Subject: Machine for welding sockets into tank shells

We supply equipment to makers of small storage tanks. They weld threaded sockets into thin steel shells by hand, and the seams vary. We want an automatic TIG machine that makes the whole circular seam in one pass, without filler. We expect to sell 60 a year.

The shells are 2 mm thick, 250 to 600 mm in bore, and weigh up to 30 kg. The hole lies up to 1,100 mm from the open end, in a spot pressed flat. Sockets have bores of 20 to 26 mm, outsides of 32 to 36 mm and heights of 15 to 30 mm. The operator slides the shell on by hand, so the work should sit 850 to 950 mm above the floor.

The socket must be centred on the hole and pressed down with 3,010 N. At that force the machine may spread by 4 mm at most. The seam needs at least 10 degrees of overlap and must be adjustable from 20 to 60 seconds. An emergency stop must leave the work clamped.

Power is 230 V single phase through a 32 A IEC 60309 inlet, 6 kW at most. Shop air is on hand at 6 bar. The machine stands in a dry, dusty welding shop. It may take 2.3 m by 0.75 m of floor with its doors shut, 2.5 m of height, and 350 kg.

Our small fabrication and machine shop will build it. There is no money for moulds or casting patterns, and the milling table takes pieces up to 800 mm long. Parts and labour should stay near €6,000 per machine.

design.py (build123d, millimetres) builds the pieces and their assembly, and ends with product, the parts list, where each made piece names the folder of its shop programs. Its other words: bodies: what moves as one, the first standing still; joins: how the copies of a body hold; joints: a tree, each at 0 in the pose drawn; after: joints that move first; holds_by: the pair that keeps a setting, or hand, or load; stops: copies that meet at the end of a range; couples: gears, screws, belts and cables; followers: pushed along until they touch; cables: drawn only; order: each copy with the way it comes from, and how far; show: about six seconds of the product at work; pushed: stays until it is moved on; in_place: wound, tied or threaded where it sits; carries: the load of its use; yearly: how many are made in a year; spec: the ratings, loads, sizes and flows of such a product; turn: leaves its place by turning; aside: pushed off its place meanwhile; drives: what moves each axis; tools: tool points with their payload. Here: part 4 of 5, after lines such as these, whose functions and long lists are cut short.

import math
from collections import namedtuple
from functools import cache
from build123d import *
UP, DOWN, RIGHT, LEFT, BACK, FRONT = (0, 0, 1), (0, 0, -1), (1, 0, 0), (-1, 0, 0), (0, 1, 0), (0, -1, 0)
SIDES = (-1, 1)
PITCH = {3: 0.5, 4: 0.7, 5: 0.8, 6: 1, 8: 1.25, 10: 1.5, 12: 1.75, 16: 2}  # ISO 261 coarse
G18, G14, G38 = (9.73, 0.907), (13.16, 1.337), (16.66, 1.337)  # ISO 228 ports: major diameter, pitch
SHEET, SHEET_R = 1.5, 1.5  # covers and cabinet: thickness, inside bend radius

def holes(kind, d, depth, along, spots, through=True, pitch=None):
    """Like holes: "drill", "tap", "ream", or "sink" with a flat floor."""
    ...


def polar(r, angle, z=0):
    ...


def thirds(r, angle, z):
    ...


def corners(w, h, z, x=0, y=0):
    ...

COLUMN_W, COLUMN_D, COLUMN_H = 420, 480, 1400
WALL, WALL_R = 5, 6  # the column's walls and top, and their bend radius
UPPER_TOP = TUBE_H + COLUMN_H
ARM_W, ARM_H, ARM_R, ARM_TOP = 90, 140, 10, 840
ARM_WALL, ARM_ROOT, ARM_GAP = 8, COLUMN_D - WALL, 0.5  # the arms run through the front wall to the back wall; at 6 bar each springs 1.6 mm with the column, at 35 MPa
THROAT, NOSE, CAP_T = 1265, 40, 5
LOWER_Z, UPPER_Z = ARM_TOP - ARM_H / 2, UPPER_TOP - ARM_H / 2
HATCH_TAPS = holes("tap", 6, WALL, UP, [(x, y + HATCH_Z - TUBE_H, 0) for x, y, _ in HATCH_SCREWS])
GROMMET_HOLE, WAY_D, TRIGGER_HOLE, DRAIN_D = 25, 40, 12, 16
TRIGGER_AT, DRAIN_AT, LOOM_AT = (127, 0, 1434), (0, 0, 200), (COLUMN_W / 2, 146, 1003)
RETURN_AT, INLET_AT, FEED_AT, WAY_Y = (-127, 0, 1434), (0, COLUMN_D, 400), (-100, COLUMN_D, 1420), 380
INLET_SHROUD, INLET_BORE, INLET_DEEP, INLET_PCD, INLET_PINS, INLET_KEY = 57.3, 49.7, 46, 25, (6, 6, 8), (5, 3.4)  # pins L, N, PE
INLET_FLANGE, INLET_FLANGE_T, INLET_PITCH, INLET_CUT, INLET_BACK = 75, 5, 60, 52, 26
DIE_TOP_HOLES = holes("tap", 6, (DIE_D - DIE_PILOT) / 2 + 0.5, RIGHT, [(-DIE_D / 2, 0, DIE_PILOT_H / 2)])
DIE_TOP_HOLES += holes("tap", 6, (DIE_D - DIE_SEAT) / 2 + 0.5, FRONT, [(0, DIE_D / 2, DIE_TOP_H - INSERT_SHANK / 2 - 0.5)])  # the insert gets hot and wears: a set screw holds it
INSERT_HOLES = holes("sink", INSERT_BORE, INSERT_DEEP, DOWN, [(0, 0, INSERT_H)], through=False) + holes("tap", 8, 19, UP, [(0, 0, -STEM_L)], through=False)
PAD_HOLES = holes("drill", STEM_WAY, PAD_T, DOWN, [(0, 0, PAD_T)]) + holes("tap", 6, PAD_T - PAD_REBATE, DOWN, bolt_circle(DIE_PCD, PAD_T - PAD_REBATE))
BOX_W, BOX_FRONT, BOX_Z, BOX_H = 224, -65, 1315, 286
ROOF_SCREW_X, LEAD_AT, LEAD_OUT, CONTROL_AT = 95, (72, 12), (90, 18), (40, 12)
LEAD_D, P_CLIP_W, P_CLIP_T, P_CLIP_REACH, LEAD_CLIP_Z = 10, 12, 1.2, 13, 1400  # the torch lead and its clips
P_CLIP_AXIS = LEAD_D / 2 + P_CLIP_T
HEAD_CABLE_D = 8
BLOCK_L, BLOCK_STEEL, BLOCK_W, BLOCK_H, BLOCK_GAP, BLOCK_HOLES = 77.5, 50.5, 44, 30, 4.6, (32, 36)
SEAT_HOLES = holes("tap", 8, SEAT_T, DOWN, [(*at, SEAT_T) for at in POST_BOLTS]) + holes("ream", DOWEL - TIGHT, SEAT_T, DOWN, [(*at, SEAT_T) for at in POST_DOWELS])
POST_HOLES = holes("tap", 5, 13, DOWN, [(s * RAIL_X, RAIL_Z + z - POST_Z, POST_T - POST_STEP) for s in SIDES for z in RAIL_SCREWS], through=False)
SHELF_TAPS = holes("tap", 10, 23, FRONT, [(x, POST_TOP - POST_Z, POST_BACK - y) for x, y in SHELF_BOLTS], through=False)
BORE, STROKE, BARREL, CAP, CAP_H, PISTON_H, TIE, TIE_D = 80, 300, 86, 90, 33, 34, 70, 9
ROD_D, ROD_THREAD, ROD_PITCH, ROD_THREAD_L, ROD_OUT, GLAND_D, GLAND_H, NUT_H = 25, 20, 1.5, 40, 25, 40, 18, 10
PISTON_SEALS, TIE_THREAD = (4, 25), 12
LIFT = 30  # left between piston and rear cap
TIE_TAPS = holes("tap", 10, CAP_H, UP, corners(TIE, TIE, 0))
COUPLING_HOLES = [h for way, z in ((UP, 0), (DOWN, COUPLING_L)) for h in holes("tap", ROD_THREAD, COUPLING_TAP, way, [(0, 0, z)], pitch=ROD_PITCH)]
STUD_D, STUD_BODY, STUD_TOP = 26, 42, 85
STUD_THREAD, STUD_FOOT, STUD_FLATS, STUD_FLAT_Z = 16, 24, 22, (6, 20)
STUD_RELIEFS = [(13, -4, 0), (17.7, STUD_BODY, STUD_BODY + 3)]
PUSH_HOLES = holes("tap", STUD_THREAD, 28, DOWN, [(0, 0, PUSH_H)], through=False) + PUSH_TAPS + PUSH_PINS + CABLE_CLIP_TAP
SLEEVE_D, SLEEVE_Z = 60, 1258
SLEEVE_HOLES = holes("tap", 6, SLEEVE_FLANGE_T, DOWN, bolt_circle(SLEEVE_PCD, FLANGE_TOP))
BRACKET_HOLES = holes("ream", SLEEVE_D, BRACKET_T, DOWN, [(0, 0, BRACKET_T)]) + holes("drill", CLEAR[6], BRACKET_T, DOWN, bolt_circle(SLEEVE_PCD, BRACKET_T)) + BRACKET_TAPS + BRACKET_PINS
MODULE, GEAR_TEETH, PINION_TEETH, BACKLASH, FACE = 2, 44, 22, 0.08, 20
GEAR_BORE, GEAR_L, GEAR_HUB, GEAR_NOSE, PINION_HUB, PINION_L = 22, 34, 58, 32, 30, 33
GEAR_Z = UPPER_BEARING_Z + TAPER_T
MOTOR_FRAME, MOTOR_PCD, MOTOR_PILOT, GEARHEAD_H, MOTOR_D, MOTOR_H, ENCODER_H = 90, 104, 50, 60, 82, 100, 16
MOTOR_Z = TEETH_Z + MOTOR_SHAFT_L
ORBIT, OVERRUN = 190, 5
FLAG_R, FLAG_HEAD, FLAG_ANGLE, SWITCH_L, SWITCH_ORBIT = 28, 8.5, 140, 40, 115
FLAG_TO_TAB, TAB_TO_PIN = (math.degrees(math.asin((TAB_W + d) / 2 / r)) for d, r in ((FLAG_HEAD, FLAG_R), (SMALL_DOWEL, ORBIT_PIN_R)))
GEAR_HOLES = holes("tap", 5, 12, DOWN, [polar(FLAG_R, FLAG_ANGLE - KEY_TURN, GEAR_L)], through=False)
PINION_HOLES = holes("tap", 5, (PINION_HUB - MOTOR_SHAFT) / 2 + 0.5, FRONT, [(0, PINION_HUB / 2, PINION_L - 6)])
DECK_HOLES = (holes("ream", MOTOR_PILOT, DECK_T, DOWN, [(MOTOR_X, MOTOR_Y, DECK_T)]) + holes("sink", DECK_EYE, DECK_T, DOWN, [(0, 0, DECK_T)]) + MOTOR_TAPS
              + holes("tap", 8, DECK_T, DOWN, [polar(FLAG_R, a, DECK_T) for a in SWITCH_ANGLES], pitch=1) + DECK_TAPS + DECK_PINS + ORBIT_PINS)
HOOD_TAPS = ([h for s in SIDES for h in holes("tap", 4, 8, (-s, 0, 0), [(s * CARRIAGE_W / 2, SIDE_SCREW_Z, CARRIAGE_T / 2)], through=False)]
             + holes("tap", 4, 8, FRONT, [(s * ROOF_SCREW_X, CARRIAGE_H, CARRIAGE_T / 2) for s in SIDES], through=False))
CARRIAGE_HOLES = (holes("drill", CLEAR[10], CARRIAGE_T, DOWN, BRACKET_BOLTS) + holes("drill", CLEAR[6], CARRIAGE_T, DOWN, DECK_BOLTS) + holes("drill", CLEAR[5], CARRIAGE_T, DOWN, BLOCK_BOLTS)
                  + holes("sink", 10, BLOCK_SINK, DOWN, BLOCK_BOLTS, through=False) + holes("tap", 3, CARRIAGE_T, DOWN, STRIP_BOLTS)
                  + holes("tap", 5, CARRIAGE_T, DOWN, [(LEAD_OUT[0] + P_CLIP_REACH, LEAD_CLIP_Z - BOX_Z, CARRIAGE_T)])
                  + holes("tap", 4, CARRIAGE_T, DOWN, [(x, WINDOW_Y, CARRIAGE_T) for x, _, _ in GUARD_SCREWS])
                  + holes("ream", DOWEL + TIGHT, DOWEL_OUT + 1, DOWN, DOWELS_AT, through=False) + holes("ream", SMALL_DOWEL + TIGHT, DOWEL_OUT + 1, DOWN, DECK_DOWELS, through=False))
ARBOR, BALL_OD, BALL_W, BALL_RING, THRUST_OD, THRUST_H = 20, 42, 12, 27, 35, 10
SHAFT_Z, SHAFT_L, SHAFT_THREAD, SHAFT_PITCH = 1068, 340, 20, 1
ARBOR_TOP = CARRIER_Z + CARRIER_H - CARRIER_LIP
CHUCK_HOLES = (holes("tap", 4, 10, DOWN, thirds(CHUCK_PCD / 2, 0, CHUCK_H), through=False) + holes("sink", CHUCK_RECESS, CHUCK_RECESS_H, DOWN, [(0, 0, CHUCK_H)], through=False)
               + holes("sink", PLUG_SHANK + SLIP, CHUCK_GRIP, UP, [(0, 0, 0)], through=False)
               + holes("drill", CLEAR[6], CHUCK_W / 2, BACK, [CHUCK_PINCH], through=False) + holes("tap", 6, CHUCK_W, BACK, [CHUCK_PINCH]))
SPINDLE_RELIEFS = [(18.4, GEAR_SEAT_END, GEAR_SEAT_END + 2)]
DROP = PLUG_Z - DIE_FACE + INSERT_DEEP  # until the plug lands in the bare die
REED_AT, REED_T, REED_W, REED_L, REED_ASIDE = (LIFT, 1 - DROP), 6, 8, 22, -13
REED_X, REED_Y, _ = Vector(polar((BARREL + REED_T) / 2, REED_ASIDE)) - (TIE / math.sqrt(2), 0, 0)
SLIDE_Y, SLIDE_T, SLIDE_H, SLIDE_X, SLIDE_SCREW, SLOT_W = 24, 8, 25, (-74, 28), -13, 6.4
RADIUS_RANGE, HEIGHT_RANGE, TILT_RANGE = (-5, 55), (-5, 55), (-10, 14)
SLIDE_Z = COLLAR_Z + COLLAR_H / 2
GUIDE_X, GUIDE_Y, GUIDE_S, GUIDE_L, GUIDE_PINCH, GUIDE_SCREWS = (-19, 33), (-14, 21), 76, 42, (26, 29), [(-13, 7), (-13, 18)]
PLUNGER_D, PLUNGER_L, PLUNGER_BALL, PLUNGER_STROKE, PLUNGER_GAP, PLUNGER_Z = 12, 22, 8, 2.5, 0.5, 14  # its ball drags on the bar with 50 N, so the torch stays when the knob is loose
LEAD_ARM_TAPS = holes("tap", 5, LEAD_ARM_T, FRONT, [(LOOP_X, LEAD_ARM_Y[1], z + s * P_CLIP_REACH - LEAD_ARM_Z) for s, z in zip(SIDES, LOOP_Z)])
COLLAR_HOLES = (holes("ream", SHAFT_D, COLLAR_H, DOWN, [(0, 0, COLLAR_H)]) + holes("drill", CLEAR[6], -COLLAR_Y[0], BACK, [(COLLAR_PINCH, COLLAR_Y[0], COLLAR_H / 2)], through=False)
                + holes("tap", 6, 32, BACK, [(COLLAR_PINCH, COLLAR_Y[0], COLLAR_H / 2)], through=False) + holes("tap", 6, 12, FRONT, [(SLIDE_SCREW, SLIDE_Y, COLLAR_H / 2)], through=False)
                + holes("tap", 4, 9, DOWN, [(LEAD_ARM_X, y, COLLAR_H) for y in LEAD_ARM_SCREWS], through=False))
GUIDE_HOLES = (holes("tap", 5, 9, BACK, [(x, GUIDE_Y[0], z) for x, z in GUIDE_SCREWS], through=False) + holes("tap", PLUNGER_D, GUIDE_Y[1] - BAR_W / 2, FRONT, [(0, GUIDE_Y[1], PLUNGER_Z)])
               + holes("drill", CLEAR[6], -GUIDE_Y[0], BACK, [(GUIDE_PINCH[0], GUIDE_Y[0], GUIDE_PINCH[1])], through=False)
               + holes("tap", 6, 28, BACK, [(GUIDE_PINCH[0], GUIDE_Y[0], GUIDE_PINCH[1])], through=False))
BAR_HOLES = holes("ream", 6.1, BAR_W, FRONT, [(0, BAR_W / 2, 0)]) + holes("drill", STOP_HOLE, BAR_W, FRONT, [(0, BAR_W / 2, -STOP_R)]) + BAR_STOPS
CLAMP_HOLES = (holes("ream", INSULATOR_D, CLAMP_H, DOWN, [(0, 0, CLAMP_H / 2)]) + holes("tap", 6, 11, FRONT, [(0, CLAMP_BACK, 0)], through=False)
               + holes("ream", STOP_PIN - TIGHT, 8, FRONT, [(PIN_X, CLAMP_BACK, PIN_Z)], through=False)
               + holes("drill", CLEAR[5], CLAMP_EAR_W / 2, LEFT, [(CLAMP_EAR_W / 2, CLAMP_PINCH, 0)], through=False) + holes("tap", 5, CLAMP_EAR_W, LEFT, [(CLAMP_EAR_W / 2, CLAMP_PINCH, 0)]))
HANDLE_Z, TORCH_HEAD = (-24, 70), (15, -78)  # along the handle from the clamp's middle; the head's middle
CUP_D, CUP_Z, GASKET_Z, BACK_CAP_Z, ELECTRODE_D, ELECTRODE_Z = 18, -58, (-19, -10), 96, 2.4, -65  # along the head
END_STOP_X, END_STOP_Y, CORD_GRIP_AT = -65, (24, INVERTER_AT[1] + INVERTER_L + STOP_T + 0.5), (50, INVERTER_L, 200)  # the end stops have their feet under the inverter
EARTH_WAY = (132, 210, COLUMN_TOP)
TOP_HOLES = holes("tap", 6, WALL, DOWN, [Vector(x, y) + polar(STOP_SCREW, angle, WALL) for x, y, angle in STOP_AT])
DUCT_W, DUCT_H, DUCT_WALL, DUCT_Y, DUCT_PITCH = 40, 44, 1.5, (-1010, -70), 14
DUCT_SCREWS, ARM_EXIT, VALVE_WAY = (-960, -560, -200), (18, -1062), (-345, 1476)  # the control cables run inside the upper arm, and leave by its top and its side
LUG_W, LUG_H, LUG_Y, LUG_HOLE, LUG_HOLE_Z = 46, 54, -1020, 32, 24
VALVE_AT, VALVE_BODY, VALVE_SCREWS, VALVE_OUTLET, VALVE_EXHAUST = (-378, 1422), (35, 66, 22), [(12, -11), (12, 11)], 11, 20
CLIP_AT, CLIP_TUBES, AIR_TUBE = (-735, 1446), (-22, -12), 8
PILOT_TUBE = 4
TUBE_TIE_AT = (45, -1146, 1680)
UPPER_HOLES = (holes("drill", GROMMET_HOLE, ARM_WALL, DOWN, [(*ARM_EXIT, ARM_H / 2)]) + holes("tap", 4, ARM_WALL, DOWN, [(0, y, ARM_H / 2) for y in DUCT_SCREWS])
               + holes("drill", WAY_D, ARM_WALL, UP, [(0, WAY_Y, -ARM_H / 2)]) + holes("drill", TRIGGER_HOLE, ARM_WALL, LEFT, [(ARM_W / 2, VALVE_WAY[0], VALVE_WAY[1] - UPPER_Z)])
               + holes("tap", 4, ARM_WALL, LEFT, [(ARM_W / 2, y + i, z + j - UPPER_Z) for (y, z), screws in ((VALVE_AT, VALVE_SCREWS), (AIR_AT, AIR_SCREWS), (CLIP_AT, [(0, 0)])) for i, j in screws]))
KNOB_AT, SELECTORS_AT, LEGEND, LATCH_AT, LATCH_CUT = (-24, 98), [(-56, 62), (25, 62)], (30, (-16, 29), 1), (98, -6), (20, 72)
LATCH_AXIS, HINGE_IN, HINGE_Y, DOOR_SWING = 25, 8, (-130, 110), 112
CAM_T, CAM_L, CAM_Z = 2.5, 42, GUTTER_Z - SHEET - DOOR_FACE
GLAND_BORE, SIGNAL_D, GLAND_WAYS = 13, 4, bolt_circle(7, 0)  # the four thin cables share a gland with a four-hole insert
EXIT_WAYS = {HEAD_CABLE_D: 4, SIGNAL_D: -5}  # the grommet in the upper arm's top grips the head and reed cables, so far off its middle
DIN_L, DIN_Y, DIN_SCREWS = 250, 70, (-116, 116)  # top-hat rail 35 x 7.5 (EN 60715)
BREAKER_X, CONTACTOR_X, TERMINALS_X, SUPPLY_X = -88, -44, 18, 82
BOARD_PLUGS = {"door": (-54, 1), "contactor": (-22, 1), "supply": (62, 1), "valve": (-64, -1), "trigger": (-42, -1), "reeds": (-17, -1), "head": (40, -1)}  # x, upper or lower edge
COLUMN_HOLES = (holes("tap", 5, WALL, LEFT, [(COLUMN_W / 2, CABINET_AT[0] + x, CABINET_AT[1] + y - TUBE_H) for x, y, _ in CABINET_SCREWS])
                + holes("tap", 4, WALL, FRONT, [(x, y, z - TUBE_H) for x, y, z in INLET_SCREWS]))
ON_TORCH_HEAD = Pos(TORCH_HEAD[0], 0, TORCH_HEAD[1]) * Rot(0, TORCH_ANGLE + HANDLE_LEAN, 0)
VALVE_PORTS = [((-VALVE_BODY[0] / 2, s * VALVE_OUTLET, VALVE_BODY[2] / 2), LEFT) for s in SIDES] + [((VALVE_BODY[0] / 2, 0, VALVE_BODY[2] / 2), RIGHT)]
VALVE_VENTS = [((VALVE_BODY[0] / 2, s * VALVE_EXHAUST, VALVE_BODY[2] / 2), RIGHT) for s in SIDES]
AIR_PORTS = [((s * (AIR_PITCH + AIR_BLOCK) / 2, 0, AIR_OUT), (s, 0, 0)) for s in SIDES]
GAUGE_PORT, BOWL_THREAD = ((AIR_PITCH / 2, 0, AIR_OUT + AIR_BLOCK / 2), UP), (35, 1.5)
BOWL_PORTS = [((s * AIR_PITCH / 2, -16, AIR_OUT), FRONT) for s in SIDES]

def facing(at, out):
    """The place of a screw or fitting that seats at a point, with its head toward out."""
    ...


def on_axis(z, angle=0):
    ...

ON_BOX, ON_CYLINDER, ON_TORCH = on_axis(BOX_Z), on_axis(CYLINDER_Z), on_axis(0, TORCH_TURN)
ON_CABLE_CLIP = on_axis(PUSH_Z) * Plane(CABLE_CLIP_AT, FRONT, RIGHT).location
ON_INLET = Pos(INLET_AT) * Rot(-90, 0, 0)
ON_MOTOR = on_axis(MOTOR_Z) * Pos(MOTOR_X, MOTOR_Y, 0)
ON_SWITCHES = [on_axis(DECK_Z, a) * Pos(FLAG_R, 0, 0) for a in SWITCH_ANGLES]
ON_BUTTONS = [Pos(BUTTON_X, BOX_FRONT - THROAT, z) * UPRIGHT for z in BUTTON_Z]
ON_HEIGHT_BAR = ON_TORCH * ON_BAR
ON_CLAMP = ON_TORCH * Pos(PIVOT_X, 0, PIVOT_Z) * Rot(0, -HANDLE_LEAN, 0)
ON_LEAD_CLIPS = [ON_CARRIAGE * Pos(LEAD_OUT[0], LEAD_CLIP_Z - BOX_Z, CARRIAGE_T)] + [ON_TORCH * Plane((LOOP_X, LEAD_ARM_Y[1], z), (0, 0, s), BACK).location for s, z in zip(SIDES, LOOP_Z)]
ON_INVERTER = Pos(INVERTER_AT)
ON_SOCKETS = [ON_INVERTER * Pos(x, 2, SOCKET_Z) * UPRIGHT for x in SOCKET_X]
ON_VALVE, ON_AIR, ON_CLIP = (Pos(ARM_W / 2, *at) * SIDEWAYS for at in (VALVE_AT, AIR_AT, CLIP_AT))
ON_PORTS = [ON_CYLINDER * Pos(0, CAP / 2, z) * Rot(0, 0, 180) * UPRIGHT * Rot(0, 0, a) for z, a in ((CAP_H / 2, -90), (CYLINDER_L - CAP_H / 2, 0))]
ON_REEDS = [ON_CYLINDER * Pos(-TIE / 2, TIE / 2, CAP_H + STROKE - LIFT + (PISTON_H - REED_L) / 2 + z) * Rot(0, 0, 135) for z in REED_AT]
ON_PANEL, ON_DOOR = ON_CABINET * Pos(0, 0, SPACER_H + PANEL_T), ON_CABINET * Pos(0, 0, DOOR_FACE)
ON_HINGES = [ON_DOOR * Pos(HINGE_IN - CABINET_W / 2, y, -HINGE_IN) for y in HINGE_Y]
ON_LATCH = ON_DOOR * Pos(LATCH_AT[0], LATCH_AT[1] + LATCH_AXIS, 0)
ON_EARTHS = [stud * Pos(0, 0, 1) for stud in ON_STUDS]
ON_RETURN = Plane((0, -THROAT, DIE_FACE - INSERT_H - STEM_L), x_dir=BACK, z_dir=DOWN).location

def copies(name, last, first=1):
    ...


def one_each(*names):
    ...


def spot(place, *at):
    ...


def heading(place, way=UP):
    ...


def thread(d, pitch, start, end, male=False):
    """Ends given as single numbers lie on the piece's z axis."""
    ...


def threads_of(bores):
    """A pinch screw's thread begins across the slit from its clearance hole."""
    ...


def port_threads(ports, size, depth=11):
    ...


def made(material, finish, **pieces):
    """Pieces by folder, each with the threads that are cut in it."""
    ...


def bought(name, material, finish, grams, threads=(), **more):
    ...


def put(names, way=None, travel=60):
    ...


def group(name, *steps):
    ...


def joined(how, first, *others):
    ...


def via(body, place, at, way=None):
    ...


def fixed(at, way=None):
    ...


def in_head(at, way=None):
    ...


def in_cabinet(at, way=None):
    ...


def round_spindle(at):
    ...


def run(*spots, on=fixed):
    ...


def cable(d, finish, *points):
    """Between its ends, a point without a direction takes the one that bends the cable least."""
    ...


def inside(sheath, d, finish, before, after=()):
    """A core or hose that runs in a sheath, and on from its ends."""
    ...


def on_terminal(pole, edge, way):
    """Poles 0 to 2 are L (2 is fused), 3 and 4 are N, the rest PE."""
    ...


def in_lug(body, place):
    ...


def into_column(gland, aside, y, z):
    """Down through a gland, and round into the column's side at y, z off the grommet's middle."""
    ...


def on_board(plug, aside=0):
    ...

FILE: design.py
def signal_lead(plug, way, y, z):
    """From the board's lower edge, through its hole in the gland insert, into the column."""
    return [on_board(plug), in_cabinet((BOARD_PLUGS[plug][0] - 4, -142, 52), (-1, 0, 3)), *into_column(2, GLAND_WAYS[way][:2], y, z)]


def plugged(place, way):
    """The straight end of an air tube in a fitting whose mouth looks along z."""
    return [via("frame", place, (0, 0, z), way) for z in (4, 19)[::way[2]]]


def in_elbow(place):
    return [via("frame", place, (0, y, 16), BACK) for y in (-27, -10)]


def in_clip(body, place, way, d=LEAD_D):
    return [via(body, place, (0, way * s * P_CLIP_W / 2, d / 2 + P_CLIP_T), (0, way, 0)) for s in SIDES]


def into_arm(x, z):
    """Up the column and into the upper arm, whose steel screens it from the torch lead; at x, z off the way's middle."""
    return [fixed((70 + x, 290 + z, 1170)), *(fixed((x, WAY_Y + z, UPPER_TOP - ARM_H + rise), UP) for rise in (-10, 12)), fixed((x, WAY_Y - 60, UPPER_Z + z), FRONT)]


def out_of_arm(aside):
    x, y = ARM_EXIT[0] + aside, ARM_EXIT[1]
    return [fixed((x, y + 60, UPPER_Z), FRONT), fixed((x, y, UPPER_TOP - ARM_WALL - 2), UP), fixed((x, y, UPPER_TOP + 2), UP)]


FRAME_PAINT, BOX_PAINT, CABINET_PAINT, BLACK = "#2b3447 paint", "#a4a7a4 paint", "#bcc2c2 paint", "black plastic"
CYLINDER = "tie-rod air cylinder 80 x 300, four M10 on a 70 square, magnetic piston, cushioned, 2510 N at 5 bar"
GUIDE = "profile rail 20, 280 long, with two carriages, 17.8 kN"
GEARMOTOR = "DC gear motor 24 V 40 W, 90 frame, 1500 rpm, 90:1, 10 N m, with encoder"
TAPER, THRUST = "taper roller bearing 32005, 25 x 47 x 15", "axial ball bearing 51104, 20 x 35 x 10, with cage"
SEALED = "deep groove ball bearing 6004-2RS, 20 x 42 x 12, sealed and greased for life"
TORCH = "gas-cooled TIG torch WP-26, 200 A, long back cap"
INVERTER = "TIG welding inverter 230 V 200 A, HF start, with gas valve, fan and thermal switch"
VALVE, REGULATOR = "pneumatic solenoid valve 5/3, closed centre, G1/4, two coils 24 V DC 3 W", "filter-regulator and lubricator G1/4, 10 bar, with gauge"
CONTROLS = {  # each is a head in front of its panel, and a body that screws on from behind
    "emergency stop button 22 mm, 40 mm head, twist release, opener 10 A": ("Stop button", "Stop contacts", "#d3202c plastic", 28),
    "industrial push button 22 mm, momentary, closer 10 A": ("Start button", "Start contacts", "#14803f plastic", 15),
    "panel selector switch 22 mm, 3 positions, springs back from the right, two closers 10 A": ("Selector", "Selector contacts", BLACK, 18),
    "panel potentiometer 22 mm, 10 k, with knob": ("Speed knob", "Potentiometer", BLACK, 20),
}
LATCH = "flush quarter-turn cabinet latch"
PLUNGER = "ball plunger M12 x 22, slot, steel, 30 to 55 N"
SCREWS = {"Die screw": "ISO4762 M6x35", "Die set screw": "ISO4026 M6x16", "Rail screw": "ISO4762 M5x20", "Cylinder screw": "ISO4762 M10x35", "Block screw": "ISO4762 M5x10",
          "Bracket screw": "ISO4762 M10x25", "Deck screw": "ISO4762 M6x20", "Sleeve screw": "ISO4762 M6x40", "Flag screw": "ISO4762 M5x10", "Pinion set screw": "ISO4026 M5x8",
          "Motor screw": "ISO4762 M6x70", "Strip screw": "ISO7380 M3x12", "Cover screw": "ISO4762 M4x8", "Hub screw": "ISO4762 M4x16", "Bar stop screw": "ISO4762 M4x6",
          "Collar screw": "ISO4762 M6x30", "Slide screw": "ISO4762 M6x20", "Guide screw": "ISO4762 M5x10", "Pivot screw": "ISO4762 M6x25", "Lead arm screw": "ISO7380 M4x10",
          "Lead clip screw": "ISO4762 M5x8", "Stop screw": "ISO7380 M6x10", "Return screw": "ISO4762 M8x20", "Duct screw": "ISO7380 M4x8", "Valve screw": "ISO4762 M4x30",
          "Regulator screw": "ISO4762 M4x10", "Clip screw": "ISO4762 M4x8", "Inlet screw": "ISO4762 M4x12", "Cabinet screw": "ISO4762 M5x8", "DIN screw": "ISO7380 M4x6", "Board screw": "ISO7380 M3x6",
          "Cam screw": "ISO7380 M4x8", "Panel screw": "ISO4762 M5x8", "Hatch screw": "ISO7380 M6x10", "Post screw": "ISO4762 M8x30", "Shelf screw": "ISO4762 M10x40",
          "Guard screw": "ISO7380 M4x10", "Cable clip screw": "ISO4762 M5x8", "Chuck screw": "ISO4762 M6x25"}
BARREL_THREAD, CYLINDER_PORT = [thread(22, 1.5, 0, -14, True)], [((0, CAP / 2, CAP_H / 2), BACK)]
CYLINDER_PARTS = one_each("Cylinder front cap", "Cylinder barrel", "Cylinder rear cap", "Piston rod") + copies("Tie rod", 4) + copies("Piston seal", 2)
TORCH_PARTS = one_each("Torch body", "Torch gasket", "Torch cup", "Collet body", "Electrode")
INVERTER_PARTS = (one_each(*(f"Inverter {part}" for part in "chassis cover bezel grille panel display switch handle board transformer fan".split()))
                  + copies("Inverter knob", 2) + copies("Inverter heat sink", 2))
FRAME_EARTH, CABINET_EARTH, DOOR_EARTH = ([f"Earth {part}-{k}" for part in ("stud", "lug", "washer", "nut")] for k in (1, 2, 3))
ACROSS, ASTERN, UP_THE_BAR = heading(ON_TORCH, FRONT), heading(ON_TORCH, BACK), heading(ON_HEIGHT_BAR)
AXIS = {"at": spot(on_axis(SLEEVE_Z)), "axis": UP}
RED, GREY, RUBBER = "#e0242c plastic", "#77797a plastic", "black rubber"
CORES = "#6b4226 plastic", "#2a5bb8 plastic", "#8fb52a plastic"  # L, N, PE
AIR_OUTLET, (RAISE, LOWER, SUPPLY) = ON_AIR * facing(*AIR_PORTS[0]), (ON_VALVE * facing(*port) for port in VALVE_PORTS)
TORCH_LEAD = cable(LEAD_D, GREY, via("frame", ON_SOCKETS[2], (0, 0, 28), UP), *(fixed((4, y, UPPER_TOP + LUG_HOLE_Z), FRONT) for y in (DUCT_Y[1] - 30, LUG_Y - WALL - 3)),
                   *run((20, -1070, 1556), (48, -1106, 1625), (56, -1126, 1682)), fixed((58, -1134, 1730), (1, -2, 10)), in_head((114, 52, 1730), (0.5, -1.5, -10)), in_head((102, 36, 1674)),
                   in_head((*LEAD_AT, BOX_Z + BOX_H + 4), DOWN), *in_clip("head", ON_LEAD_CLIPS[0], -1))
LOOP = [*in_clip("spindle", ON_LEAD_CLIPS[1], 1), *run((-44, 96, 1140), (-70, 94, 1106), (-44, 96, 1071), on=round_spindle), *in_clip("spindle", ON_LEAD_CLIPS[2], 1)]
ORBIT_LEAD = cable(LEAD_D, RUBBER, TORCH_LEAD["through"][-1], in_head((*LEAD_OUT, BOX_Z - 4), DOWN), *run((106, 70, 1160), (108, 124, 1141), (66, 122, 1138), on=round_spindle), *LOOP,
                   *run((80, 98, 1114), (94, 68, 1180), (72, 18, 1184), on=round_spindle), via("torch", ON_CLAMP, (0, 0, HANDLE_Z[1]), DOWN))
MAINS = cable(11, RUBBER, in_cabinet((-92, -70, 62), FRONT), *into_column(0, (0, 0), -9, 5), fixed((90, 200, 880), DOWN), fixed((84, 240, 680), DOWN), fixed((10, 350, 470), DOWN),
              fixed(Vector(INLET_AT) - (0, 64, 0), BACK))
FEED = cable(11, RUBBER, in_cabinet((-20, -40, 72), (-1, -3, 0)), *into_column(1, (0, 0), 3, 9), fixed((-40, 280, 1130)), fixed((FEED_AT[0], 385, 1340), UP), fixed(FEED_AT, BACK),
             fixed((FEED_AT[0], COLUMN_D + 55, 1475), UP), fixed((30, COLUMN_D + 60, 1650), (1, 0, 2)), via("frame", ON_INVERTER, Vector(CORD_GRIP_AT) + (0, 14, 0), FRONT))

product = {
    "name": "C-frame automatic TIG circular seam welder",
    "yearly": 60,
    "pieces": {
        **made("mild steel S235", FRAME_PAINT, base_rail=[], base_end=[], cross_tube=[], column_shell=threads_of(COLUMN_HOLES), column_side=threads_of(HATCH_TAPS), column_top=threads_of(TOP_HOLES),
               lower_arm=[], upper_arm=threads_of(UPPER_HOLES), arm_cap=[], post_seat=threads_of(SEAT_HOLES), post=threads_of(POST_HOLES + SHELF_TAPS), gusset=[], shelf=[], travel_stop=[], duct_lug=[]),
        **made("steel DC01", FRAME_PAINT, hatch_cover=[]),
        **made("mild steel S235", "zinc steel", inverter_stop=[], carriage_plate=threads_of(CARRIAGE_HOLES + HOOD_TAPS), radial_slide=[], lead_arm=threads_of(LEAD_ARM_TAPS)),
        **made("mild steel S235", "blackened steel", spindle_bracket=threads_of(BRACKET_HOLES), motor_deck=threads_of(DECK_HOLES), push_block=threads_of(PUSH_HOLES), die_pad=threads_of(PAD_HOLES), stop_ring=[]),
        **made("steel C45", "bright steel", die_base=[], die_top=threads_of(DIE_TOP_HOLES), sleeve=threads_of(SLEEVE_HOLES),
               spindle=[thread(SHAFT_THREAD, SHAFT_PITCH, SPINDLE_RELIEFS[0][2], SHAFT_L, True)], height_bar=threads_of(BAR_HOLES)),
        **made("steel C45", "blackened steel", coupling=threads_of(COUPLING_HOLES), gear=threads_of(GEAR_HOLES), pinion=threads_of(PINION_HOLES), hub_carrier=[], chuck=threads_of(CHUCK_HOLES),
               push_stud=[thread(STUD_THREAD, PITCH[STUD_THREAD], STUD_RELIEFS[0][1], -STUD_FOOT, True), thread(ROD_THREAD, ROD_PITCH, STUD_RELIEFS[1][2], STUD_TOP, True)]),
        **made("alloy steel 42CrMo4", "bright steel", centring_plug=[]),
        **made("copper", "nickel", die_insert=threads_of(INSERT_HOLES)),
        **made("aluminium 6061-T6", "anodised aluminium", torch_collar=threads_of(COLLAR_HOLES), height_guide=threads_of(GUIDE_HOLES), torch_clamp=threads_of(CLAMP_HOLES)),
        **made("phenolic laminate", "#4a3524 plastic", insulator=[]),
        **made("phenolic laminate", BLACK, insulating_plate=[]),
        **made("steel DC01", BOX_PAINT, head_hood=[], hood_side=[], head_floor=[], head_cover=[]),
        **made("steel DC01", CABINET_PAINT, cabinet_body=[], cabinet_roof=[], cabinet_floor=[], cabinet_frame=[], cabinet_rim=[], cabinet_door=[]),
        **made("galvanised steel DX51D", "galvanised steel", mounting_plate=[]),
        **made("FR4", "green plastic", sequencer_board=[]),
        **made("mild steel S235", "zinc steel", gear_guard=[]),
        **{name: {"bought": size, "finish": "blackened steel"} for name, size in SCREWS.items()},
        "Rod nut": {"bought": "ISO4035 M20x1.5"}, "Switch nut": {"bought": "ISO4035 M8x1"}, "Clinch nut": {"bought": "CLINCH M4"}, "Standoff": {"bought": "STANDOFF M3x10"},
        "Stop pin": {"bought": "ISO2338 5x16"}, "Dowel": {"bought": "ISO2338 8x20"}, "Slide washer": {"bought": "ISO7089 M6"}, "Earth nut": {"bought": "ISO4032 M6"},
        "Panel standoff": {"bought": "STANDOFF M5x12"}, "Post dowel": {"bought": "ISO2338 8x20"}, "Deck dowel": {"bought": "ISO2338 6x16"}, "Orbit pin": {"bought": "ISO2338 6x16"},
        "Chuck bearing outer ring": bought(SEALED, "bearing steel 100Cr6", "ground steel", 45),
        "Chuck bearing inner ring": bought(SEALED, "bearing steel 100Cr6", "ground steel", 24),
        "Insulating bush": bought("insulating shoulder bush for M4, 5.5 x 6, flange 8 x 1", "PPS-GF40", BLACK, 0.2),
        "Ball plunger body": bought(PLUNGER, "mild steel", "blackened steel", 14.83, [thread(PLUNGER_D, PITCH[PLUNGER_D], -PLUNGER_L, 0, True)]),
        "Ball plunger ball": bought(PLUNGER, "hardened steel", "hardened steel", 2.09),
        "Lead clip": bought("P-clip for a 10 mm cable, band 12 wide, M5", "PA6", BLACK, 1.2),
        "Cable clip": bought("P-clip for an 8 mm cable, band 12 wide, M5", "PA6", BLACK, 1),
        "Cable tie": bought("cable tie 3.6 x 140, nylon, 180 N", "PA6", "white plastic", 0.4, flexible=True),
        "Rail": bought(GUIDE, "bearing steel", "ground steel", 620),
        "Rail block": bought(GUIDE, "bearing steel", "ground steel", 300, threads_of(holes("tap", 5, 7, DOWN, corners(*BLOCK_HOLES, BLOCK_H)))),
        "Cylinder front cap": bought(CYLINDER, "aluminium", "#565c66 paint", 680, threads_of(TIE_TAPS) + port_threads(CYLINDER_PORT, G38)),
        "Cylinder rear cap": bought(CYLINDER, "aluminium", "#565c66 paint", 640, threads_of(TIE_TAPS) + port_threads(CYLINDER_PORT, G38)),
        "Cylinder barrel": bought(CYLINDER, "aluminium", "anodised aluminium", 710),
        "Tie rod": bought(CYLINDER, "steel", "zinc steel", 170, [thread(10, PITCH[10], z, z + TIE_THREAD, True) for z in (-TIE_THREAD, STROKE + PISTON_H)]),
        "Piston rod": bought(CYLINDER, "chromed steel C45", "chrome", 1900, [thread(ROD_THREAD, ROD_PITCH, 0, -ROD_THREAD_L, True)]),
        "Piston seal": bought(CYLINDER, "rubber NBR", "black rubber", 6),
        "Check valve": bought("pilot-operated check valve with flow control, G3/8, 8 mm tube, 4 mm pilot", "brass", "nickel", 90, [thread(*G38, 0, -9, True)]),
        "Flow control": bought("one-way flow control elbow G3/8, 8 mm tube, with a 4 mm branch", "brass", "nickel", 60, [thread(*G38, 0, -9, True)]),
        "Reed switch": bought("reed switch 24 V 0.5 A with tie-rod clip", "PA6", BLACK, 12),
        "Spindle bearing outer ring": bought(TAPER, "bearing steel 100Cr6", "ground steel", 40),
        "Spindle bearing inner ring": bought(TAPER, "bearing steel 100Cr6", "ground steel", 75),
        "Shaft seal": bought("rotary shaft seal 32 x 47 x 7, type A, nbr", "rubber", "black rubber", 15),
        "Gear key": bought("feather key 6 x 6 x 20, round ends", "steel C45", "bright steel", 5),
        "Pinion key": bought("feather key 5 x 5 x 20, round ends", "steel C45", "bright steel", 4),
        "Lock nut": bought("slotted bearing nut KM4, M20 x 1", "steel", "bright steel", 19, [thread(SHAFT_THREAD, SHAFT_PITCH, 0, 6)]),
        "Gearmotor": bought(GEARMOTOR, "aluminium", "dark grey paint", 3200),
        "Gearmotor shaft": bought(GEARMOTOR, "steel", "ground steel", 95),
        "Proximity switch": bought("inductive proximity switch M8 x 1, 24 V PNP, 2 mm", "brass", "nickel", 20, [thread(8, 1, 0, SWITCH_L - 5, True)]),
        "Terminal strip": bought("terminal strip 2 x 12 ways, 10 A", "PA6", "white plastic", 35),
        **{head: bought(unit, "PA6", finish, grams, BARREL_THREAD) for unit, (head, _, finish, grams) in CONTROLS.items()},
        **{back: bought(unit, "PA6", "grey plastic", 32, [thread(22, 1.5, 0, -14)]) for unit, (_, back, _, _) in CONTROLS.items()},
        "Circlip": bought("shaft circlip DIN 471 20 x 1.2, groove 19 x 1.3", "spring steel", "blackened steel", 1.3),
        "Support washer": bought("support washer DIN 988 S 20 x 28 x 2", "spring steel", "bright steel", 5),
        "Thrust bearing shaft washer": bought(THRUST, "bearing steel 100Cr6", "ground steel", 15),
        "Thrust bearing race": bought(THRUST, "bearing steel 100Cr6", "ground steel", 24),
        "Height knob": bought("knurled thumb screw M6 x 25, head 36", "aluminium", "anodised aluminium", 34, [thread(6, 1, 0, -25, True)]),
        "Wing screw": bought("wing screw DIN 316 M5 x 16", "steel", "zinc steel", 8, [thread(5, 0.8, 0, -16, True)]),
        "Torch body": bought(TORCH, "bakelite", BLACK, 170),
        "Torch gasket": bought(TORCH, "PTFE", "white plastic", 4),
        "Torch cup": bought(TORCH, "alumina ceramic", "#d98aa8 plastic", 18),
        "Collet body": bought(TORCH, "copper", "copper", 18),
        "Electrode": bought(TORCH, "tungsten", "bright steel", 2),
        "Inverter chassis": bought(INVERTER, "steel", "black paint", 1900),
        "Inverter cover": bought(INVERTER, "steel", "#f0603f paint", 2300),
        "Inverter bezel": bought(INVERTER, "ABS V0", "#d8452f plastic", 250),
        "Inverter grille": bought(INVERTER, "ABS V0", "#33333a plastic", 450),
        "Inverter panel": bought(INVERTER, "aluminium", "#b4b8bc paint", 50),
        "Inverter knob": bought(INVERTER, "ABS", BLACK, 5),
        "Inverter display": bought(INVERTER, "PC", "#44464a plastic", 5),
        "Inverter switch": bought(INVERTER, "PA6", BLACK, 4),
        "Inverter handle": bought(INVERTER, "PA6", "#c8452f plastic", 90),
        "Inverter board": bought(INVERTER, "FR4", "green plastic", 900),
        "Inverter heat sink": bought(INVERTER, "aluminium", "aluminium", 930),
        "Inverter transformer": bought(INVERTER, "copper", "copper", 1700),
        "Inverter fan": bought(INVERTER, "PBT-GF30", BLACK, 160),
        "Weld plug": bought("welding cable plug 10-25, 200 A, twist lock", "brass", BLACK, 60),
        "Small plug": bought("quick plug 16 for torch gas and trigger", "brass", "nickel", 20),
        "Return lug": bought("cable lug 25 mm2, M8", "copper", "tin", 14),
        "Earth lug": bought("cable lug 6 mm2, M6", "copper", "tin", 6),
        "Earth washer": bought("toothed lock washer DIN 6798 A 6.4", "spring steel", "zinc steel", 0.3),
        "Earth stud": bought("weld stud M6 x 12, ISO 13918 PT, steel 4.8, copper plated", "mild steel S235", "copper plated steel", 2.29, [thread(6, 1, 2, 12, True)]),
        "Return washer": bought("conical clamping washer DIN 6796 8.4 x 18 x 2, pressed flat", "spring steel", "zinc steel", 3),
        "Duct": bought("slotted wiring duct 40 x 45", "PVC", "#93a5d6 plastic", 220),
        "Duct lid": bought("snap-on lid for wiring duct 40", "PVC", "#93a5d6 plastic", 100, flexible=True),
        "Valve": bought(VALVE, "aluminium", "#2fa3cc paint", 105, port_threads(VALVE_PORTS, G14) + port_threads(VALVE_VENTS, G18)),
        "Valve coil": bought(VALVE, "PA6", BLACK, 95),
        "Valve cap": bought(VALVE, "PA6", BLACK, 8),
        "Silencer": bought("sintered silencer G1/8", "brass", "brass", 8, [thread(*G18, 0, -6, True)]),
        "Air fitting": bought("push-in fitting G1/4, 8 mm tube", "brass", "nickel", 15, [thread(*G14, 0, -8, True)]),
        "Regulator": bought(REGULATOR, "aluminium", "#3a3a40 paint", 400, port_threads(AIR_PORTS, G14) + port_threads([GAUGE_PORT], G18) + port_threads(BOWL_PORTS, BOWL_THREAD, 8)),
        "Regulator bowl": bought(REGULATOR, "PC", "clear", 20, [thread(*BOWL_THREAD, 0, 7, True)]),
        "Regulator gauge": bought(REGULATOR, "steel", "white paint", 60, [thread(*G18, 0, -8, True)]),
        "Tube clip": bought("twin clip for 8 mm tube", "PA6", "white plastic", 2),

        **{name: bought(f"rubber grommet for a {hole} mm hole, {panel} mm panel", "rubber", "black rubber", grams, flexible=True) for name, hole, panel, grams in (
            ("Head grommet", GROMMET_HOLE, SHEET, 2), ("Loom grommet", WAY_D, WALL, 5), ("Trigger grommet", TRIGGER_HOLE, WALL, 1), ("Lug grommet", LUG_HOLE, WALL, 4),
            ("Earth grommet", TRIGGER_HOLE, WALL, 1), ("Column grommet", GROMMET_HOLE, WALL, 3), ("Way grommet", WAY_D, ARM_WALL, 6),
            ("Valve grommet", TRIGGER_HOLE, ARM_WALL, 1))},
        "Arm grommet": bought("rubber membrane grommet for a 25 mm hole, 8 mm panel, pierced to grip cables of 8 and 4 mm", "rubber", "black rubber", 4, flexible=True),
        "Mains inlet": bought("panel inlet IEC 60309, 230 V 32 A, 2P + E", "PA6", "#2a5bb8 plastic", 170),
        "Gland": bought("cable gland M20 x 1.5", "PA6", BLACK, 9, [thread(20, 1.5, 0, -9, True)]),
        "Gland nut": bought("gland lock nut M20 x 1.5", "PA6", BLACK, 2, [thread(20, 1.5, 0, 5)]),
        "Gland insert": bought("multiple seal insert 4 x 4 mm for a cable gland M20", "rubber NBR", "black rubber", 1, flexible=True),
        "Door gasket": bought("self-adhesive closed-cell EPDM foam strip 8 x 6", "foam", "black rubber", 9, flexible=True),
        "Legend plate": bought("legend plate 30 x 45 for 22 mm controls", "PA6", BLACK, 1),
        "DIN rail": bought("top-hat rail 35 x 7.5, 250 long", "steel", "zinc steel", 90),
        "Breaker": bought("circuit breaker 2P C32, 230 V, DIN rail clip", "PA6", "white plastic", 220),
        "Contactor": bought("contactor 4P 9 A, coil 24 V DC, DIN rail clip", "PA6", "grey plastic", 350),
        "Terminals": bought("row of ten terminals 6 mm2 (three L, one of them with a 2 A fuse; two N; five PE), DIN rail clip", "PA6", "grey plastic", 130),
        "Power supply": bought("power supply 230 V to 24 V 5 A, fused, DIN rail clip", "aluminium", "aluminium", 600),
        "Hinge leaf": bought("weld-on concealed lift-off hinge, pin half", "mild steel S235", CABINET_PAINT, 35),
        "Hinge socket": bought("weld-on concealed lift-off hinge, socket half", "mild steel S235", CABINET_PAINT, 13),
        "Latch housing": bought(LATCH, "PA6", "#c8cccc plastic", 20),
        "Latch spindle": bought(LATCH, "zinc", "chrome", 12, [thread(4, PITCH[4], CAM_Z - CAM_T + 0.3, CAM_Z + 7)]),
        "Latch cam": bought("flat cam 42 with an 8 square, for quarter-turn latches", "steel", "zinc steel", 12),
        "Cam washer": bought("wide washer 4.3 x 12 x 1", "steel", "zinc steel", 0.8),
    },
    "bodies": {
        "frame": ["Column shell-1"],
        "head": one_each("Carriage plate", "Piston rod", "Coupling", "Push stud", "Push block", "Spindle bracket", "Sleeve", "Shaft seal", "Motor deck", "Gearmotor", "Terminal strip",
                         "Head hood", "Hood side", "Head floor", "Head cover", "Stop button", "Start button", "Stop contacts", "Start contacts", "Gear guard", "Cable clip", "Cable clip screw")
        + [copy for name, count in {"Rail block": 4, "Piston seal": 2, "Rod nut": 2, "Block screw": 16, "Bracket screw": 4, "Deck screw": 3, "Dowel": 3, "Sleeve screw": 4, "Spindle bearing outer ring": 2, "Motor screw": 4,
                                    "Proximity switch": 2, "Switch nut": 2, "Strip screw": 2, "Clinch nut": 6, "Cover screw": 10, "Head grommet": 3, "Deck dowel": 2, "Orbit pin": 2, "Lead clip": 1,
                                    "Lead clip screw": 1, "Guard screw": 2}.items() for copy in copies(name, count)],
        "spindle": one_each("Spindle", "Gear", "Gear key", "Lock nut", "Flag screw", "Circlip", "Support washer", "Thrust bearing shaft washer", "Torch collar", "Collar screw", "Slide screw", "Slide washer", "Lead arm")
        + copies("Spindle bearing inner ring", 2) + copies("Chuck bearing inner ring", 2) + copies("Lead arm screw", 2) + copies("Lead clip", 3, 2) + copies("Lead clip screw", 3, 2),
        "stop ring": ["Stop ring-1"],
        "pinion": one_each("Pinion", "Gearmotor shaft", "Pinion key", "Pinion set screw"),
        "chuck": one_each("Centring plug", "Hub carrier", "Insulating plate", "Thrust bearing race", "Chuck", "Chuck screw") + copies("Insulating bush", 3) + copies("Hub screw", 3) + copies("Chuck bearing outer ring", 2),
        "slide": one_each("Radial slide", "Height guide", "Height knob", "Ball plunger body", "Ball plunger ball") + copies("Guide screw", 2),
        "bar": ["Height bar-1"] + copies("Bar stop screw", 2),
        "torch": one_each("Torch clamp", "Pivot screw", "Stop pin", "Wing screw", "Insulator") + TORCH_PARTS,
        "door": one_each("Cabinet door", "Door gasket", "Legend plate", "Speed knob", "Potentiometer", "Latch housing") + copies("Hinge socket", 2) + copies("Selector", 2) + copies("Selector contacts", 2) + DOOR_EARTH,
        "latch": one_each("Latch spindle", "Latch cam", "Cam washer", "Cam screw"),
    },
    "joins": [
        # MAG fillet and butt welds; each arm is welded to the column's front and back wall
        *[weld for rail in copies("Base rail", 2) for weld in joined("weld", rail, "Cross tube-1", *copies("Base end", 2))],
        *joined("weld", "Column shell-1", "Base rail-2", "Base end-2", *one_each("Cross tube", "Column side", "Column top", "Lower arm", "Upper arm")),
        *joined("weld", "Column side-1", "Base rail-1", "Column top-1"),
        *joined("weld", "Lower arm-1", "Arm cap-1"),
        *joined("weld", "Upper arm-1", "Column top-1", "Post seat-1", "Duct lug-1", *copies("Gusset", 2)),
        *joined("weld", "Post seat-1", *copies("Gusset", 2)),
        *joined("weld", "Post-1", "Travel stop-1"),
        # TIG welds
        *joined("weld", "Head hood-1", "Hood side-1"),
        *joined("weld", "Cabinet body-1", "Cabinet roof-1", "Cabinet floor-1", *copies("Hinge leaf", 2)),
        *joined("weld", "Cabinet frame-1", *one_each("Cabinet body", "Cabinet roof", "Cabinet floor"), *copies("Cabinet rim", 2), *copies("Hinge leaf", 2)),
        ["Cabinet rim-1", "Cabinet rim-2", "weld"], ["Cabinet rim-1", "Hinge leaf-1", "weld"], ["Cabinet rim-2", "Hinge leaf-2", "weld"],
        *joined("weld", "Cabinet door-1", *copies("Hinge socket", 2)),
        # Stud welds
        ["Column top-1", "Earth stud-1", "weld"], ["Cabinet floor-1", "Earth stud-2", "weld"], ["Cabinet door-1", "Earth stud-3", "weld"],
        # Press fits; clinch nuts and standoffs are knurled and undercut
        *joined("press", "Spindle bracket-1", *copies("Dowel", 2)),
        *joined("press", "Push block-1", "Dowel-3"),
        *joined("press", "Motor deck-1", *copies("Deck dowel", 2), *copies("Orbit pin", 2)),
        *joined("press", "Post seat-1", *copies("Post dowel", 2)),
        *joined("press", "Sleeve-1", "Shaft seal-1", *copies("Spindle bearing outer ring", 2)),
        *joined("press", "Spindle-1", "Thrust bearing shaft washer-1", *copies("Spindle bearing inner ring", 2), *copies("Chuck bearing inner ring", 2)),
        *joined("press", "Hood side-1", *copies("Clinch nut", 2)),
        *joined("press", "Head hood-1", *copies("Clinch nut", 4, 3)),
        *joined("press", "Head floor-1", *copies("Clinch nut", 6, 5)),
        *joined("press", "Mounting plate-1", *copies("Standoff", 6), *copies("Clinch nut", 8, 7)),
        *joined("press", "Cabinet body-1", *copies("Panel standoff", 4)),
        *joined("press", "Torch clamp-1", "Stop pin-1"),
        *joined("press", "Insulating plate-1", "Thrust bearing race-1"),
        *joined("press", "Gland-3", "Gland insert-1"),
        # The plugs are pushed in and locked by a twist
        *joined("press", "Inverter grille-1", *copies("Weld plug", 2), *copies("Small plug", 2)),
        *joined("clamp", "Spindle-1", "Torch collar-1"),
        *joined("clamp", "Centring plug-1", "Chuck-1"),
        *joined("clamp", "Insulator-1", "Torch clamp-1", "Torch body-1"),
        # Each reed clip has a small set screw, and each rail device a sprung catch by which it comes off to the front
        *joined("clamp", "Tie rod-2", *copies("Reed switch", 2)),
        *joined("clamp", "DIN rail-1", *one_each("Breaker", "Contactor", "Terminals", "Power supply")),
        *joined("glue", "Cabinet door-1", "Door gasket-1"),
        *joined("snap", "Spindle-1", "Circlip-1"),
        *joined("snap", "Duct-1", "Duct lid-1"),
        *joined("snap", "Cabinet door-1", "Latch housing-1"),
        *joined("snap", "Head hood-1", *copies("Head grommet", 2)),
        *joined("snap", "Head floor-1", "Head grommet-3"),
        *joined("snap", "Column shell-1", "Trigger grommet-1", "Loom grommet-1", *copies("Column grommet", 2)),
        *joined("snap", "Column top-1", "Earth grommet-1"),
        *joined("snap", "Duct lug-1", "Lug grommet-1"),
        *joined("snap", "Lower arm-1", "Way grommet-1"),
        *joined("snap", "Upper arm-1", "Way grommet-2", "Arm grommet-1", "Valve grommet-1"),
        *joined("rests", "Inverter chassis-1", "Column top-1"),
    ],
    "joints": [
        {"name": "clamp", "type": "slide", "on": "frame", "moves": "head", **AXIS, "range": [-DROP, LIFT], "after": {"torch radius": 30, "torch height": 48}},
        {"name": "orbit", "type": "hinge", "on": "head", "moves": "spindle", **AXIS, "range": [-ORBIT - OVERRUN, ORBIT + OVERRUN]},
        {"name": "stop ring", "type": "hinge", "on": "spindle", "moves": "stop ring", "at": spot(on_axis(GEAR_Z + GEAR_L)), "axis": UP, "range": [FLAG_TO_TAB - 180, 180 - FLAG_TO_TAB]},
        {"name": "pinion", "type": "hinge", "on": "head", "moves": "pinion", "at": spot(ON_MOTOR), "axis": UP},
        {"name": "chuck", "type": "hinge", "on": "spindle", "moves": "chuck", "at": spot(on_axis(ARBOR_TOP - BALL_W)), "axis": UP},
        {"name": "torch radius", "type": "slide", "on": "spindle", "moves": "slide", "at": spot(ON_TORCH, 0, SLIDE_Y, SLIDE_Z), "axis": heading(ON_TORCH, RIGHT), "range": RADIUS_RANGE,
         "holds_by": ["Slide washer-1", "Radial slide-1"]},
        {"name": "torch height", "type": "slide", "on": "slide", "moves": "bar", "at": spot(ON_HEIGHT_BAR, 0, 0, GUIDE_S), "axis": UP_THE_BAR, "range": HEIGHT_RANGE,
         "after": {"torch radius": 30}, "holds_by": ["Height guide-1", "Height bar-1"]},
        {"name": "torch tilt", "type": "hinge", "on": "bar", "moves": "torch", "at": spot(ON_HEIGHT_BAR), "axis": ASTERN, "range": TILT_RANGE,
         "after": {"torch radius": 30}, "holds_by": ["Pivot screw-1", "Height bar-1"]},
        # The latch has its stops and its friction spring inside
        {"name": "door", "type": "hinge", "on": "frame", "moves": "door", "at": spot(ON_HINGES[0]), "axis": DOWN, "range": [0, DOOR_SWING], "after": {"latch": 90}},
        {"name": "latch", "type": "hinge", "on": "door", "moves": "latch", "at": spot(ON_LATCH), "axis": RIGHT, "range": [0, 90], "holds_by": ["Latch housing-1", "Latch spindle-1"]},
    ],
    "stops": [
        {"joint": "clamp", "at": -DROP, "between": ["Centring plug-1", "Die insert-1"]},
        {"joint": "clamp", "at": LIFT, "between": ["Piston rod-1", "Cylinder rear cap-1"]},
        *[{"joint": "orbit", "at": s * (ORBIT + OVERRUN), "between": ["Flag screw-1", "Stop ring-1"]} for s in SIDES],
        *[{"joint": "torch radius", "at": end, "between": ["Radial slide-1", "Slide screw-1"]} for end in RADIUS_RANGE],
        *[{"joint": "torch height", "at": end, "between": [copy, "Height guide-1"]} for end, copy in zip(HEIGHT_RANGE, copies("Bar stop screw", 2))],
        *[{"joint": "torch tilt", "at": end, "between": ["Stop pin-1", "Height bar-1"]} for end in TILT_RANGE],
        {"joint": "door", "at": DOOR_SWING, "between": ["Cabinet door-1", "Hinge leaf-1"]},
    ],
    "couples": [{"follows": "pinion", "drive": "orbit", "ratio": -GEAR_TEETH / PINION_TEETH, "between": ["Pinion-1", "Gear-1"]}],
    "followers": [{"joint": "stop ring", "between": ["Stop ring-1", *copies("Orbit pin", 2)], "pushed": True}],
    "drives": [
        # 5 bar on the piston's rod side, 6 bar on its full face; the valve's closed centre and the check valve are the brake
        {"joint": "clamp", "by": ["Cylinder barrel-1", "Piston rod-1"], "rated": 2270, "peak": 3010, "speed": 80, "brake": True},
        # 10 N m from the gearhead at 1.7 A, and 13 for a moment, doubled by the spur pair at 95 per cent
        {"joint": "orbit", "by": ["Gearmotor-1", "Gearmotor shaft-1"], "rated": 19, "peak": 25, "speed": 50},
    ],
    "tools": [{"on": "Electrode-1", "at": spot(ON_CLAMP * ON_TORCH_HEAD, 0, 0, ELECTRODE_Z), "payload_kg": 1}],
    # 230 V 32 A: inlet, breaker, terminals; from there the inverter (26 A) and the power supply. PE goes on to the earth lug.
    # 24 V 5 A: power supply, board (fuse F1). It feeds switches and encoder, and a 5 V 0.5 A converter for controller and speed knob. 0 V is bonded to PE at the board.
    # 24 V drive rail, 3 A: from F1 through the contactor, which holds itself through the stop button's opener and is reset at the door. It feeds the gearmotor
    # (H-bridge U3, limited to 2.1 A), both valve coils (Q1, Q2) and the inverter's trigger relay (K1). With its coils off the valve shuts both ports: the head stands, and the work stays clamped.
    # The lowering coil has its plus only through the held start button, until the lower reed switch, set 4 mm above the work, takes over.
    # Head cable, 11 cores and screen, board to terminal strip: gearmotor, encoder, both proximity switches, start and stop buttons.
    # Reed switches, valve and trigger have a cable each; the door cable takes both selectors and the speed knob. Only the torch lead lies in the duct.
    # Welding current, 200 A: inverter plus, return lead, copper die insert, work, arc, torch lead, inverter minus. The chuck is insulated from the spindle.
    # Air, 3 to 6 bar, comes from the shop's hose at the regulator's rear fitting, and argon at the inverter's nipple.
    "cables": [
        # Air: regulator to valve, valve to the cylinder's rod side and full face
        cable(AIR_TUBE, RED, *plugged(AIR_OUTLET, UP), *plugged(SUPPLY, DOWN)),
        cable(AIR_TUBE, RED, *plugged(RAISE, UP), via("frame", ON_CLIP, (0, CLIP_TUBES[0], 7), LEFT), *run((54, -1027, 1413), (59, -1113, 1426), (61, -1144, 1500), (52, -1145, 1620)),
              fixed(Vector(TUBE_TIE_AT) + (AIR_TUBE / 2, 0, 0), UP), *run((55, -1150, 1768), (56, -1182, 1806)), *in_elbow(ON_PORTS[0])),
        cable(AIR_TUBE, RED, *plugged(LOWER, UP), via("frame", ON_CLIP, (0, CLIP_TUBES[1], 7), LEFT), *run((52, -913, 1435), (52, -1051, 1430), (51, -1120, 1442), (51, -1150, 1500), (43, -1148, 1620)),
              fixed(Vector(TUBE_TIE_AT) - (AIR_TUBE / 2, 0, 0), UP), *run((32, -1150, 1848), (32, -1170, 1995), (26, -1196, 2085)), *in_elbow(ON_PORTS[1])),
        # The pressure that lowers the head also opens the check valve
        cable(PILOT_TUBE, RED, *(via("frame", ON_PORTS[1], (x, 0, 16), RIGHT) for x in (11, 21)), fixed((-38, -1200, 2160), DOWN), fixed((-12, -1204, 2000)), *(via("frame", ON_PORTS[0], (-x, 0, 16), RIGHT) for x in (21, 11))),
        # From the last clip an arch of 270 mm leads to the torch: it bends on 40 at the welding setting, and on 34 at the tightest
        TORCH_LEAD, ORBIT_LEAD,
        {"d": 16, "finish": BLACK, "through": [via("spindle", ON_LEAD_CLIPS[1], (0, P_CLIP_W, P_CLIP_AXIS), BACK), *ORBIT_LEAD["through"][7:10],
                                               via("spindle", ON_LEAD_CLIPS[2], (0, -P_CLIP_W, P_CLIP_AXIS), BACK)]},  # spiral wrap between the clips
        inside(TORCH_LEAD["through"][1:] + ORBIT_LEAD["through"][1:], 5, RUBBER, [via("frame", ON_SOCKETS[1], (0, 0, 28), UP)]),  # argon
        # Return lead
        cable(LEAD_D, RUBBER, via("frame", ON_SOCKETS[0], (0, 0, 28), UP), fixed((-95, -72, 1494)), fixed(RETURN_AT, BACK), fixed((-110, 110, 1330), DOWN),
              *(fixed((0, WAY_Y, ARM_TOP + z), DOWN) for z in (30, -12)), *(fixed((0, y, LOWER_Z), FRONT) for y in (WAY_Y - 60, 200 - THROAT)), *(via("frame", ON_RETURN, (x, 0, 6), LEFT) for x in (45, 30))),
        # Mains, 3 x 4 mm2: L and N from the inlet through the breaker, and PE straight, to the terminals
        MAINS, FEED,
        *[inside(MAINS["through"], 4, colour, start, [via("frame", ON_INLET, thirds(INLET_PCD / 2, 210, -INLET_BACK)[k], UP)]) for k, (colour, start) in enumerate(zip(CORES, (
            *([in_cabinet((BREAKER_X + 9 * s, DIN_Y - 41, 48), FRONT)] for s in SIDES), [on_terminal(5, -1, FRONT), in_cabinet((-40, -5, 60))])))],
        *[cable(4, colour, in_cabinet((BREAKER_X + 9 * s, DIN_Y + 41, 48), BACK), in_cabinet((-42, 146, 44 + 4 * s), RIGHT), on_terminal(pole, 1, FRONT)) for s, pole, colour in zip(SIDES, (0, 3), CORES)],
        *[inside(FEED["through"], 4, colour, [on_terminal(pole, -1, FRONT)]) for pole, colour in zip((1, 3, 6), CORES)],
        *[cable(3, colour, on_terminal(pole, 1, BACK), in_cabinet((24 + 9 * k, 132, 46), BACK), in_cabinet((58, 160 - 6 * k, 52), RIGHT), in_cabinet((SUPPLY_X + 10 - 10 * k, DIN_Y + 62, 58), FRONT))
          for k, (pole, colour) in enumerate(zip((2, 4, 9), CORES))],
        # Earth wires to frame, cabinet and door
        cable(4, CORES[2], on_terminal(7, -1, FRONT), in_cabinet((0, -40, 100)), *into_column(2, GLAND_WAYS[3][:2], 11, -8), fixed((100, 210, 1340), UP), fixed(Vector(EARTH_WAY) - (1, 0, 4), UP),
              fixed(Vector(EARTH_WAY) + (12, 0, 9), RIGHT), *in_lug("frame", ON_EARTHS[0])),
        cable(4, CORES[2], on_terminal(9, -1, FRONT), in_cabinet((60, -30, 78)), in_cabinet((64, -158, 90), FRONT), *in_lug("frame", ON_EARTHS[1])),
        cable(4, CORES[2], on_terminal(8, -1, FRONT), in_cabinet((10, 10, 90)), in_cabinet((-85, 15, 112)), in_cabinet((-110, 55, 116), BACK), in_cabinet((-116, 55, 157), FRONT), via("door", ON_DOOR, (-112, -45, -16), FRONT),
              *in_lug("door", ON_EARTHS[2])),
        # 24 V to the board, and the contactor's two poles and coil
        *[cable(2.5, colour, on_board("supply", 1.75 * s), in_cabinet((SUPPLY_X - 10 + 5 * s, DIN_Y - 62, 30), BACK)) for s, colour in zip(SIDES, (RUBBER, RED))],
        *[cable(2.5, RED if k > -2 else RUBBER, on_board("contactor", 3.5 * k), in_cabinet((CONTACTOR_X + 9 * k, DIN_Y - 38, 40), BACK)) for k in range(-2, 3)],
        # Door: the cable crosses along the hinge, and twists there
        cable(5, GREY, on_board("door"), in_cabinet((-72, 2, 42)), in_cabinet((-120, -40, 90), FRONT), in_cabinet((-122, -100, 122), UP), in_cabinet((-122, -70, 157), BACK),
              via("door", ON_DOOR, (-124, 20, -34), BACK), via("door", ON_DOOR * Pos(*SELECTORS_AT[0]), (-15, 0, -36), RIGHT)),
        # Three of its cores go on to the second selector (24 V, auto and jog), and three to the speed knob
        *[cable(1.6, colour, via("door", ON_DOOR * Pos(*SELECTORS_AT[0]), (15, 2 * s - 6, -36), RIGHT), via("door", ON_DOOR * Pos(*SELECTORS_AT[1]), (-15, 8 * s, -36), RIGHT))
          for s, colour in enumerate((RED, RUBBER, GREY), -1)],
        *[cable(1.6, colour, via("door", ON_DOOR * Pos(*SELECTORS_AT[0]), (15, 6, z), RIGHT), via("door", ON_DOOR * Pos(*KNOB_AT), (33, -18, z), BACK), via("door", ON_DOOR * Pos(*KNOB_AT), (15, 0, z), LEFT))
          for z, colour in ((-31, RED), (-36, GREY), (-41, RUBBER))],
        # Head cable, and from the strip to gearmotor, encoder, proximity switches and buttons. Its loop of 400 mm from arm to hood clears the rail's end with the head down
        cable(HEAD_CABLE_D, "#4a4644 plastic", on_board("head"), *run((42, -150, 46), (50, -144, 90), (38, -102, 112), (-8, -90, 122), (-40, -122, 124), on=in_cabinet), *into_column(3, (0, 0), 3, -6), *into_arm(4, 0),
              *out_of_arm(EXIT_WAYS[HEAD_CABLE_D]), *run((42, -1068, 1544), (68, -1088, 1594), (72, -1116, 1655)), fixed((72, -1178, 1702), FRONT), in_head((55, 28, 1664)), in_head((*CONTROL_AT, BOX_Z + BOX_H), (-1, 0, -3)),
              *in_clip("head", ON_CABLE_CLIP, 1, HEAD_CABLE_D), in_head((30, 21, 1508), (2, 3, -5))),
        *[cable(2.5, colour, in_head((23.5, 28, z), LEFT), via("head", ON_MOTOR, polar(MOTOR_D / 2, 30, z - MOTOR_Z), polar(-1, 30))) for z, colour in ((1503.5, RUBBER), (1510.5, RED))],
        cable(4, GREY, in_head((23.5, 28, 1517), LEFT), in_head((-8, 28, 1518), LEFT), in_head((-30, 24, 1542), UP), in_head((-34, 20, 1564), UP), via("head", ON_MOTOR, polar(21.5, 50, GEARHEAD_H + MOTOR_H + 9), polar(-1, 50))),
        *[cable(3, RUBBER, via("head", place, (0, 0, SWITCH_L), UP), in_head((28, 21, z), BACK)) for place, z in zip(ON_SWITCHES, (1482, 1461))],
        *[cable(2, GREY, via("head", place, (-8, 12 * s, -SHEET - 45), DOWN), in_head((40.5, 28, z + 3.5 * s), LEFT)) for place, z in zip(ON_BUTTONS, (1521, 1479)) for s in SIDES],
        # Reed switches, valve and the inverter's trigger
        cable(SIGNAL_D, RUBBER, *signal_lead("reeds", 0, -5, -13), *into_arm(-5, 0), *out_of_arm(EXIT_WAYS[SIGNAL_D]), *run((-8, -1074, 1530), (-12, -1130, 1600), (-14, -1148, 1760), (-30, -1180, 1860)),
              *(via("frame", ON_REEDS[1], (REED_X, REED_Y, z), UP) for z in (-40, 0))),
        cable(3, RUBBER, via("frame", ON_REEDS[1], (REED_X, REED_Y, REED_L), UP), via("frame", ON_REEDS[0], (REED_X, REED_Y, 0), UP)),
        cable(SIGNAL_D, RUBBER, *signal_lead("valve", 2, -12, -7), *into_arm(10, 8), fixed((14, VALVE_WAY[0] + 24, VALVE_WAY[1]), FRONT), *(fixed((x, *VALVE_WAY), RIGHT) for x in (ARM_W / 2 - ARM_WALL - 2, 58)),
              via("frame", ON_VALVE, (11, VALVE_WAY[1] - VALVE_AT[1], 35), LEFT)),
        cable(SIGNAL_D, "#a8322c plastic", *signal_lead("trigger", 1, -6, -5), fixed((130, 130, 1090), UP), fixed((100, 110, 1350), UP), fixed(TRIGGER_AT, FRONT), *run((112, -26, 1462), (72, -36, 1533)),
              via("frame", ON_SOCKETS[3], (0, 0, 28), DOWN)),
    ],
    "order": [
        put("Base rail-1"), put("Cross tube-1", RIGHT), put("Base rail-2", RIGHT), put("Base end-1", FRONT), put("Base end-2", BACK),
        put("Column shell-1", UP), put(["Lower arm-1", "Upper arm-1"], FRONT, 500), put("Column side-1", LEFT), put("Column top-1", UP), put("Die pad-1", FRONT, 100), put("Arm cap-1", FRONT),
        put("Post seat-1", FRONT), put(copies("Gusset", 2), UP, 300), put("Duct lug-1", UP), *[put(copy, UP) for copy in FRAME_EARTH],
        group("post", put("Post-1"), put("Travel stop-1", FRONT)), put(copies("Post dowel", 2), FRONT), put("@post", FRONT), put(copies("Post screw", 5), FRONT), put("Shelf-1", UP), put(copies("Shelf screw", 4), UP),
        put("Die base-1", UP), put(copies("Die screw", 4), UP), put("Die top-1", UP), put("Die set screw-1", LEFT), put("Die insert-1", UP, 100), put("Die set screw-2", BACK),
        {"put": ["Return lug-1"], "path": [[0, 0, -40], [0, -11, 0], [0, 0, -100]]}, put("Return washer-1", DOWN, 130), put("Return screw-1", DOWN, 150),
        put(["Rail-1", *copies("Rail block", 2)], FRONT), put(["Rail-2", *copies("Rail block", 4, 3)], FRONT), put([f"Rail screw-{k}" for k in (1, 5, 6, 10)], FRONT),
        {**put(copies("Rail screw", 4, 2) + copies("Rail screw", 9, 7), FRONT), "aside": {copy: [0, 0, z] for copy, z in zip(copies("Rail block", 4), (-83, 37) * 2)}},
        group("shaft", put("Spindle-1"), put("Spindle bearing inner ring-1", UP, 150)),
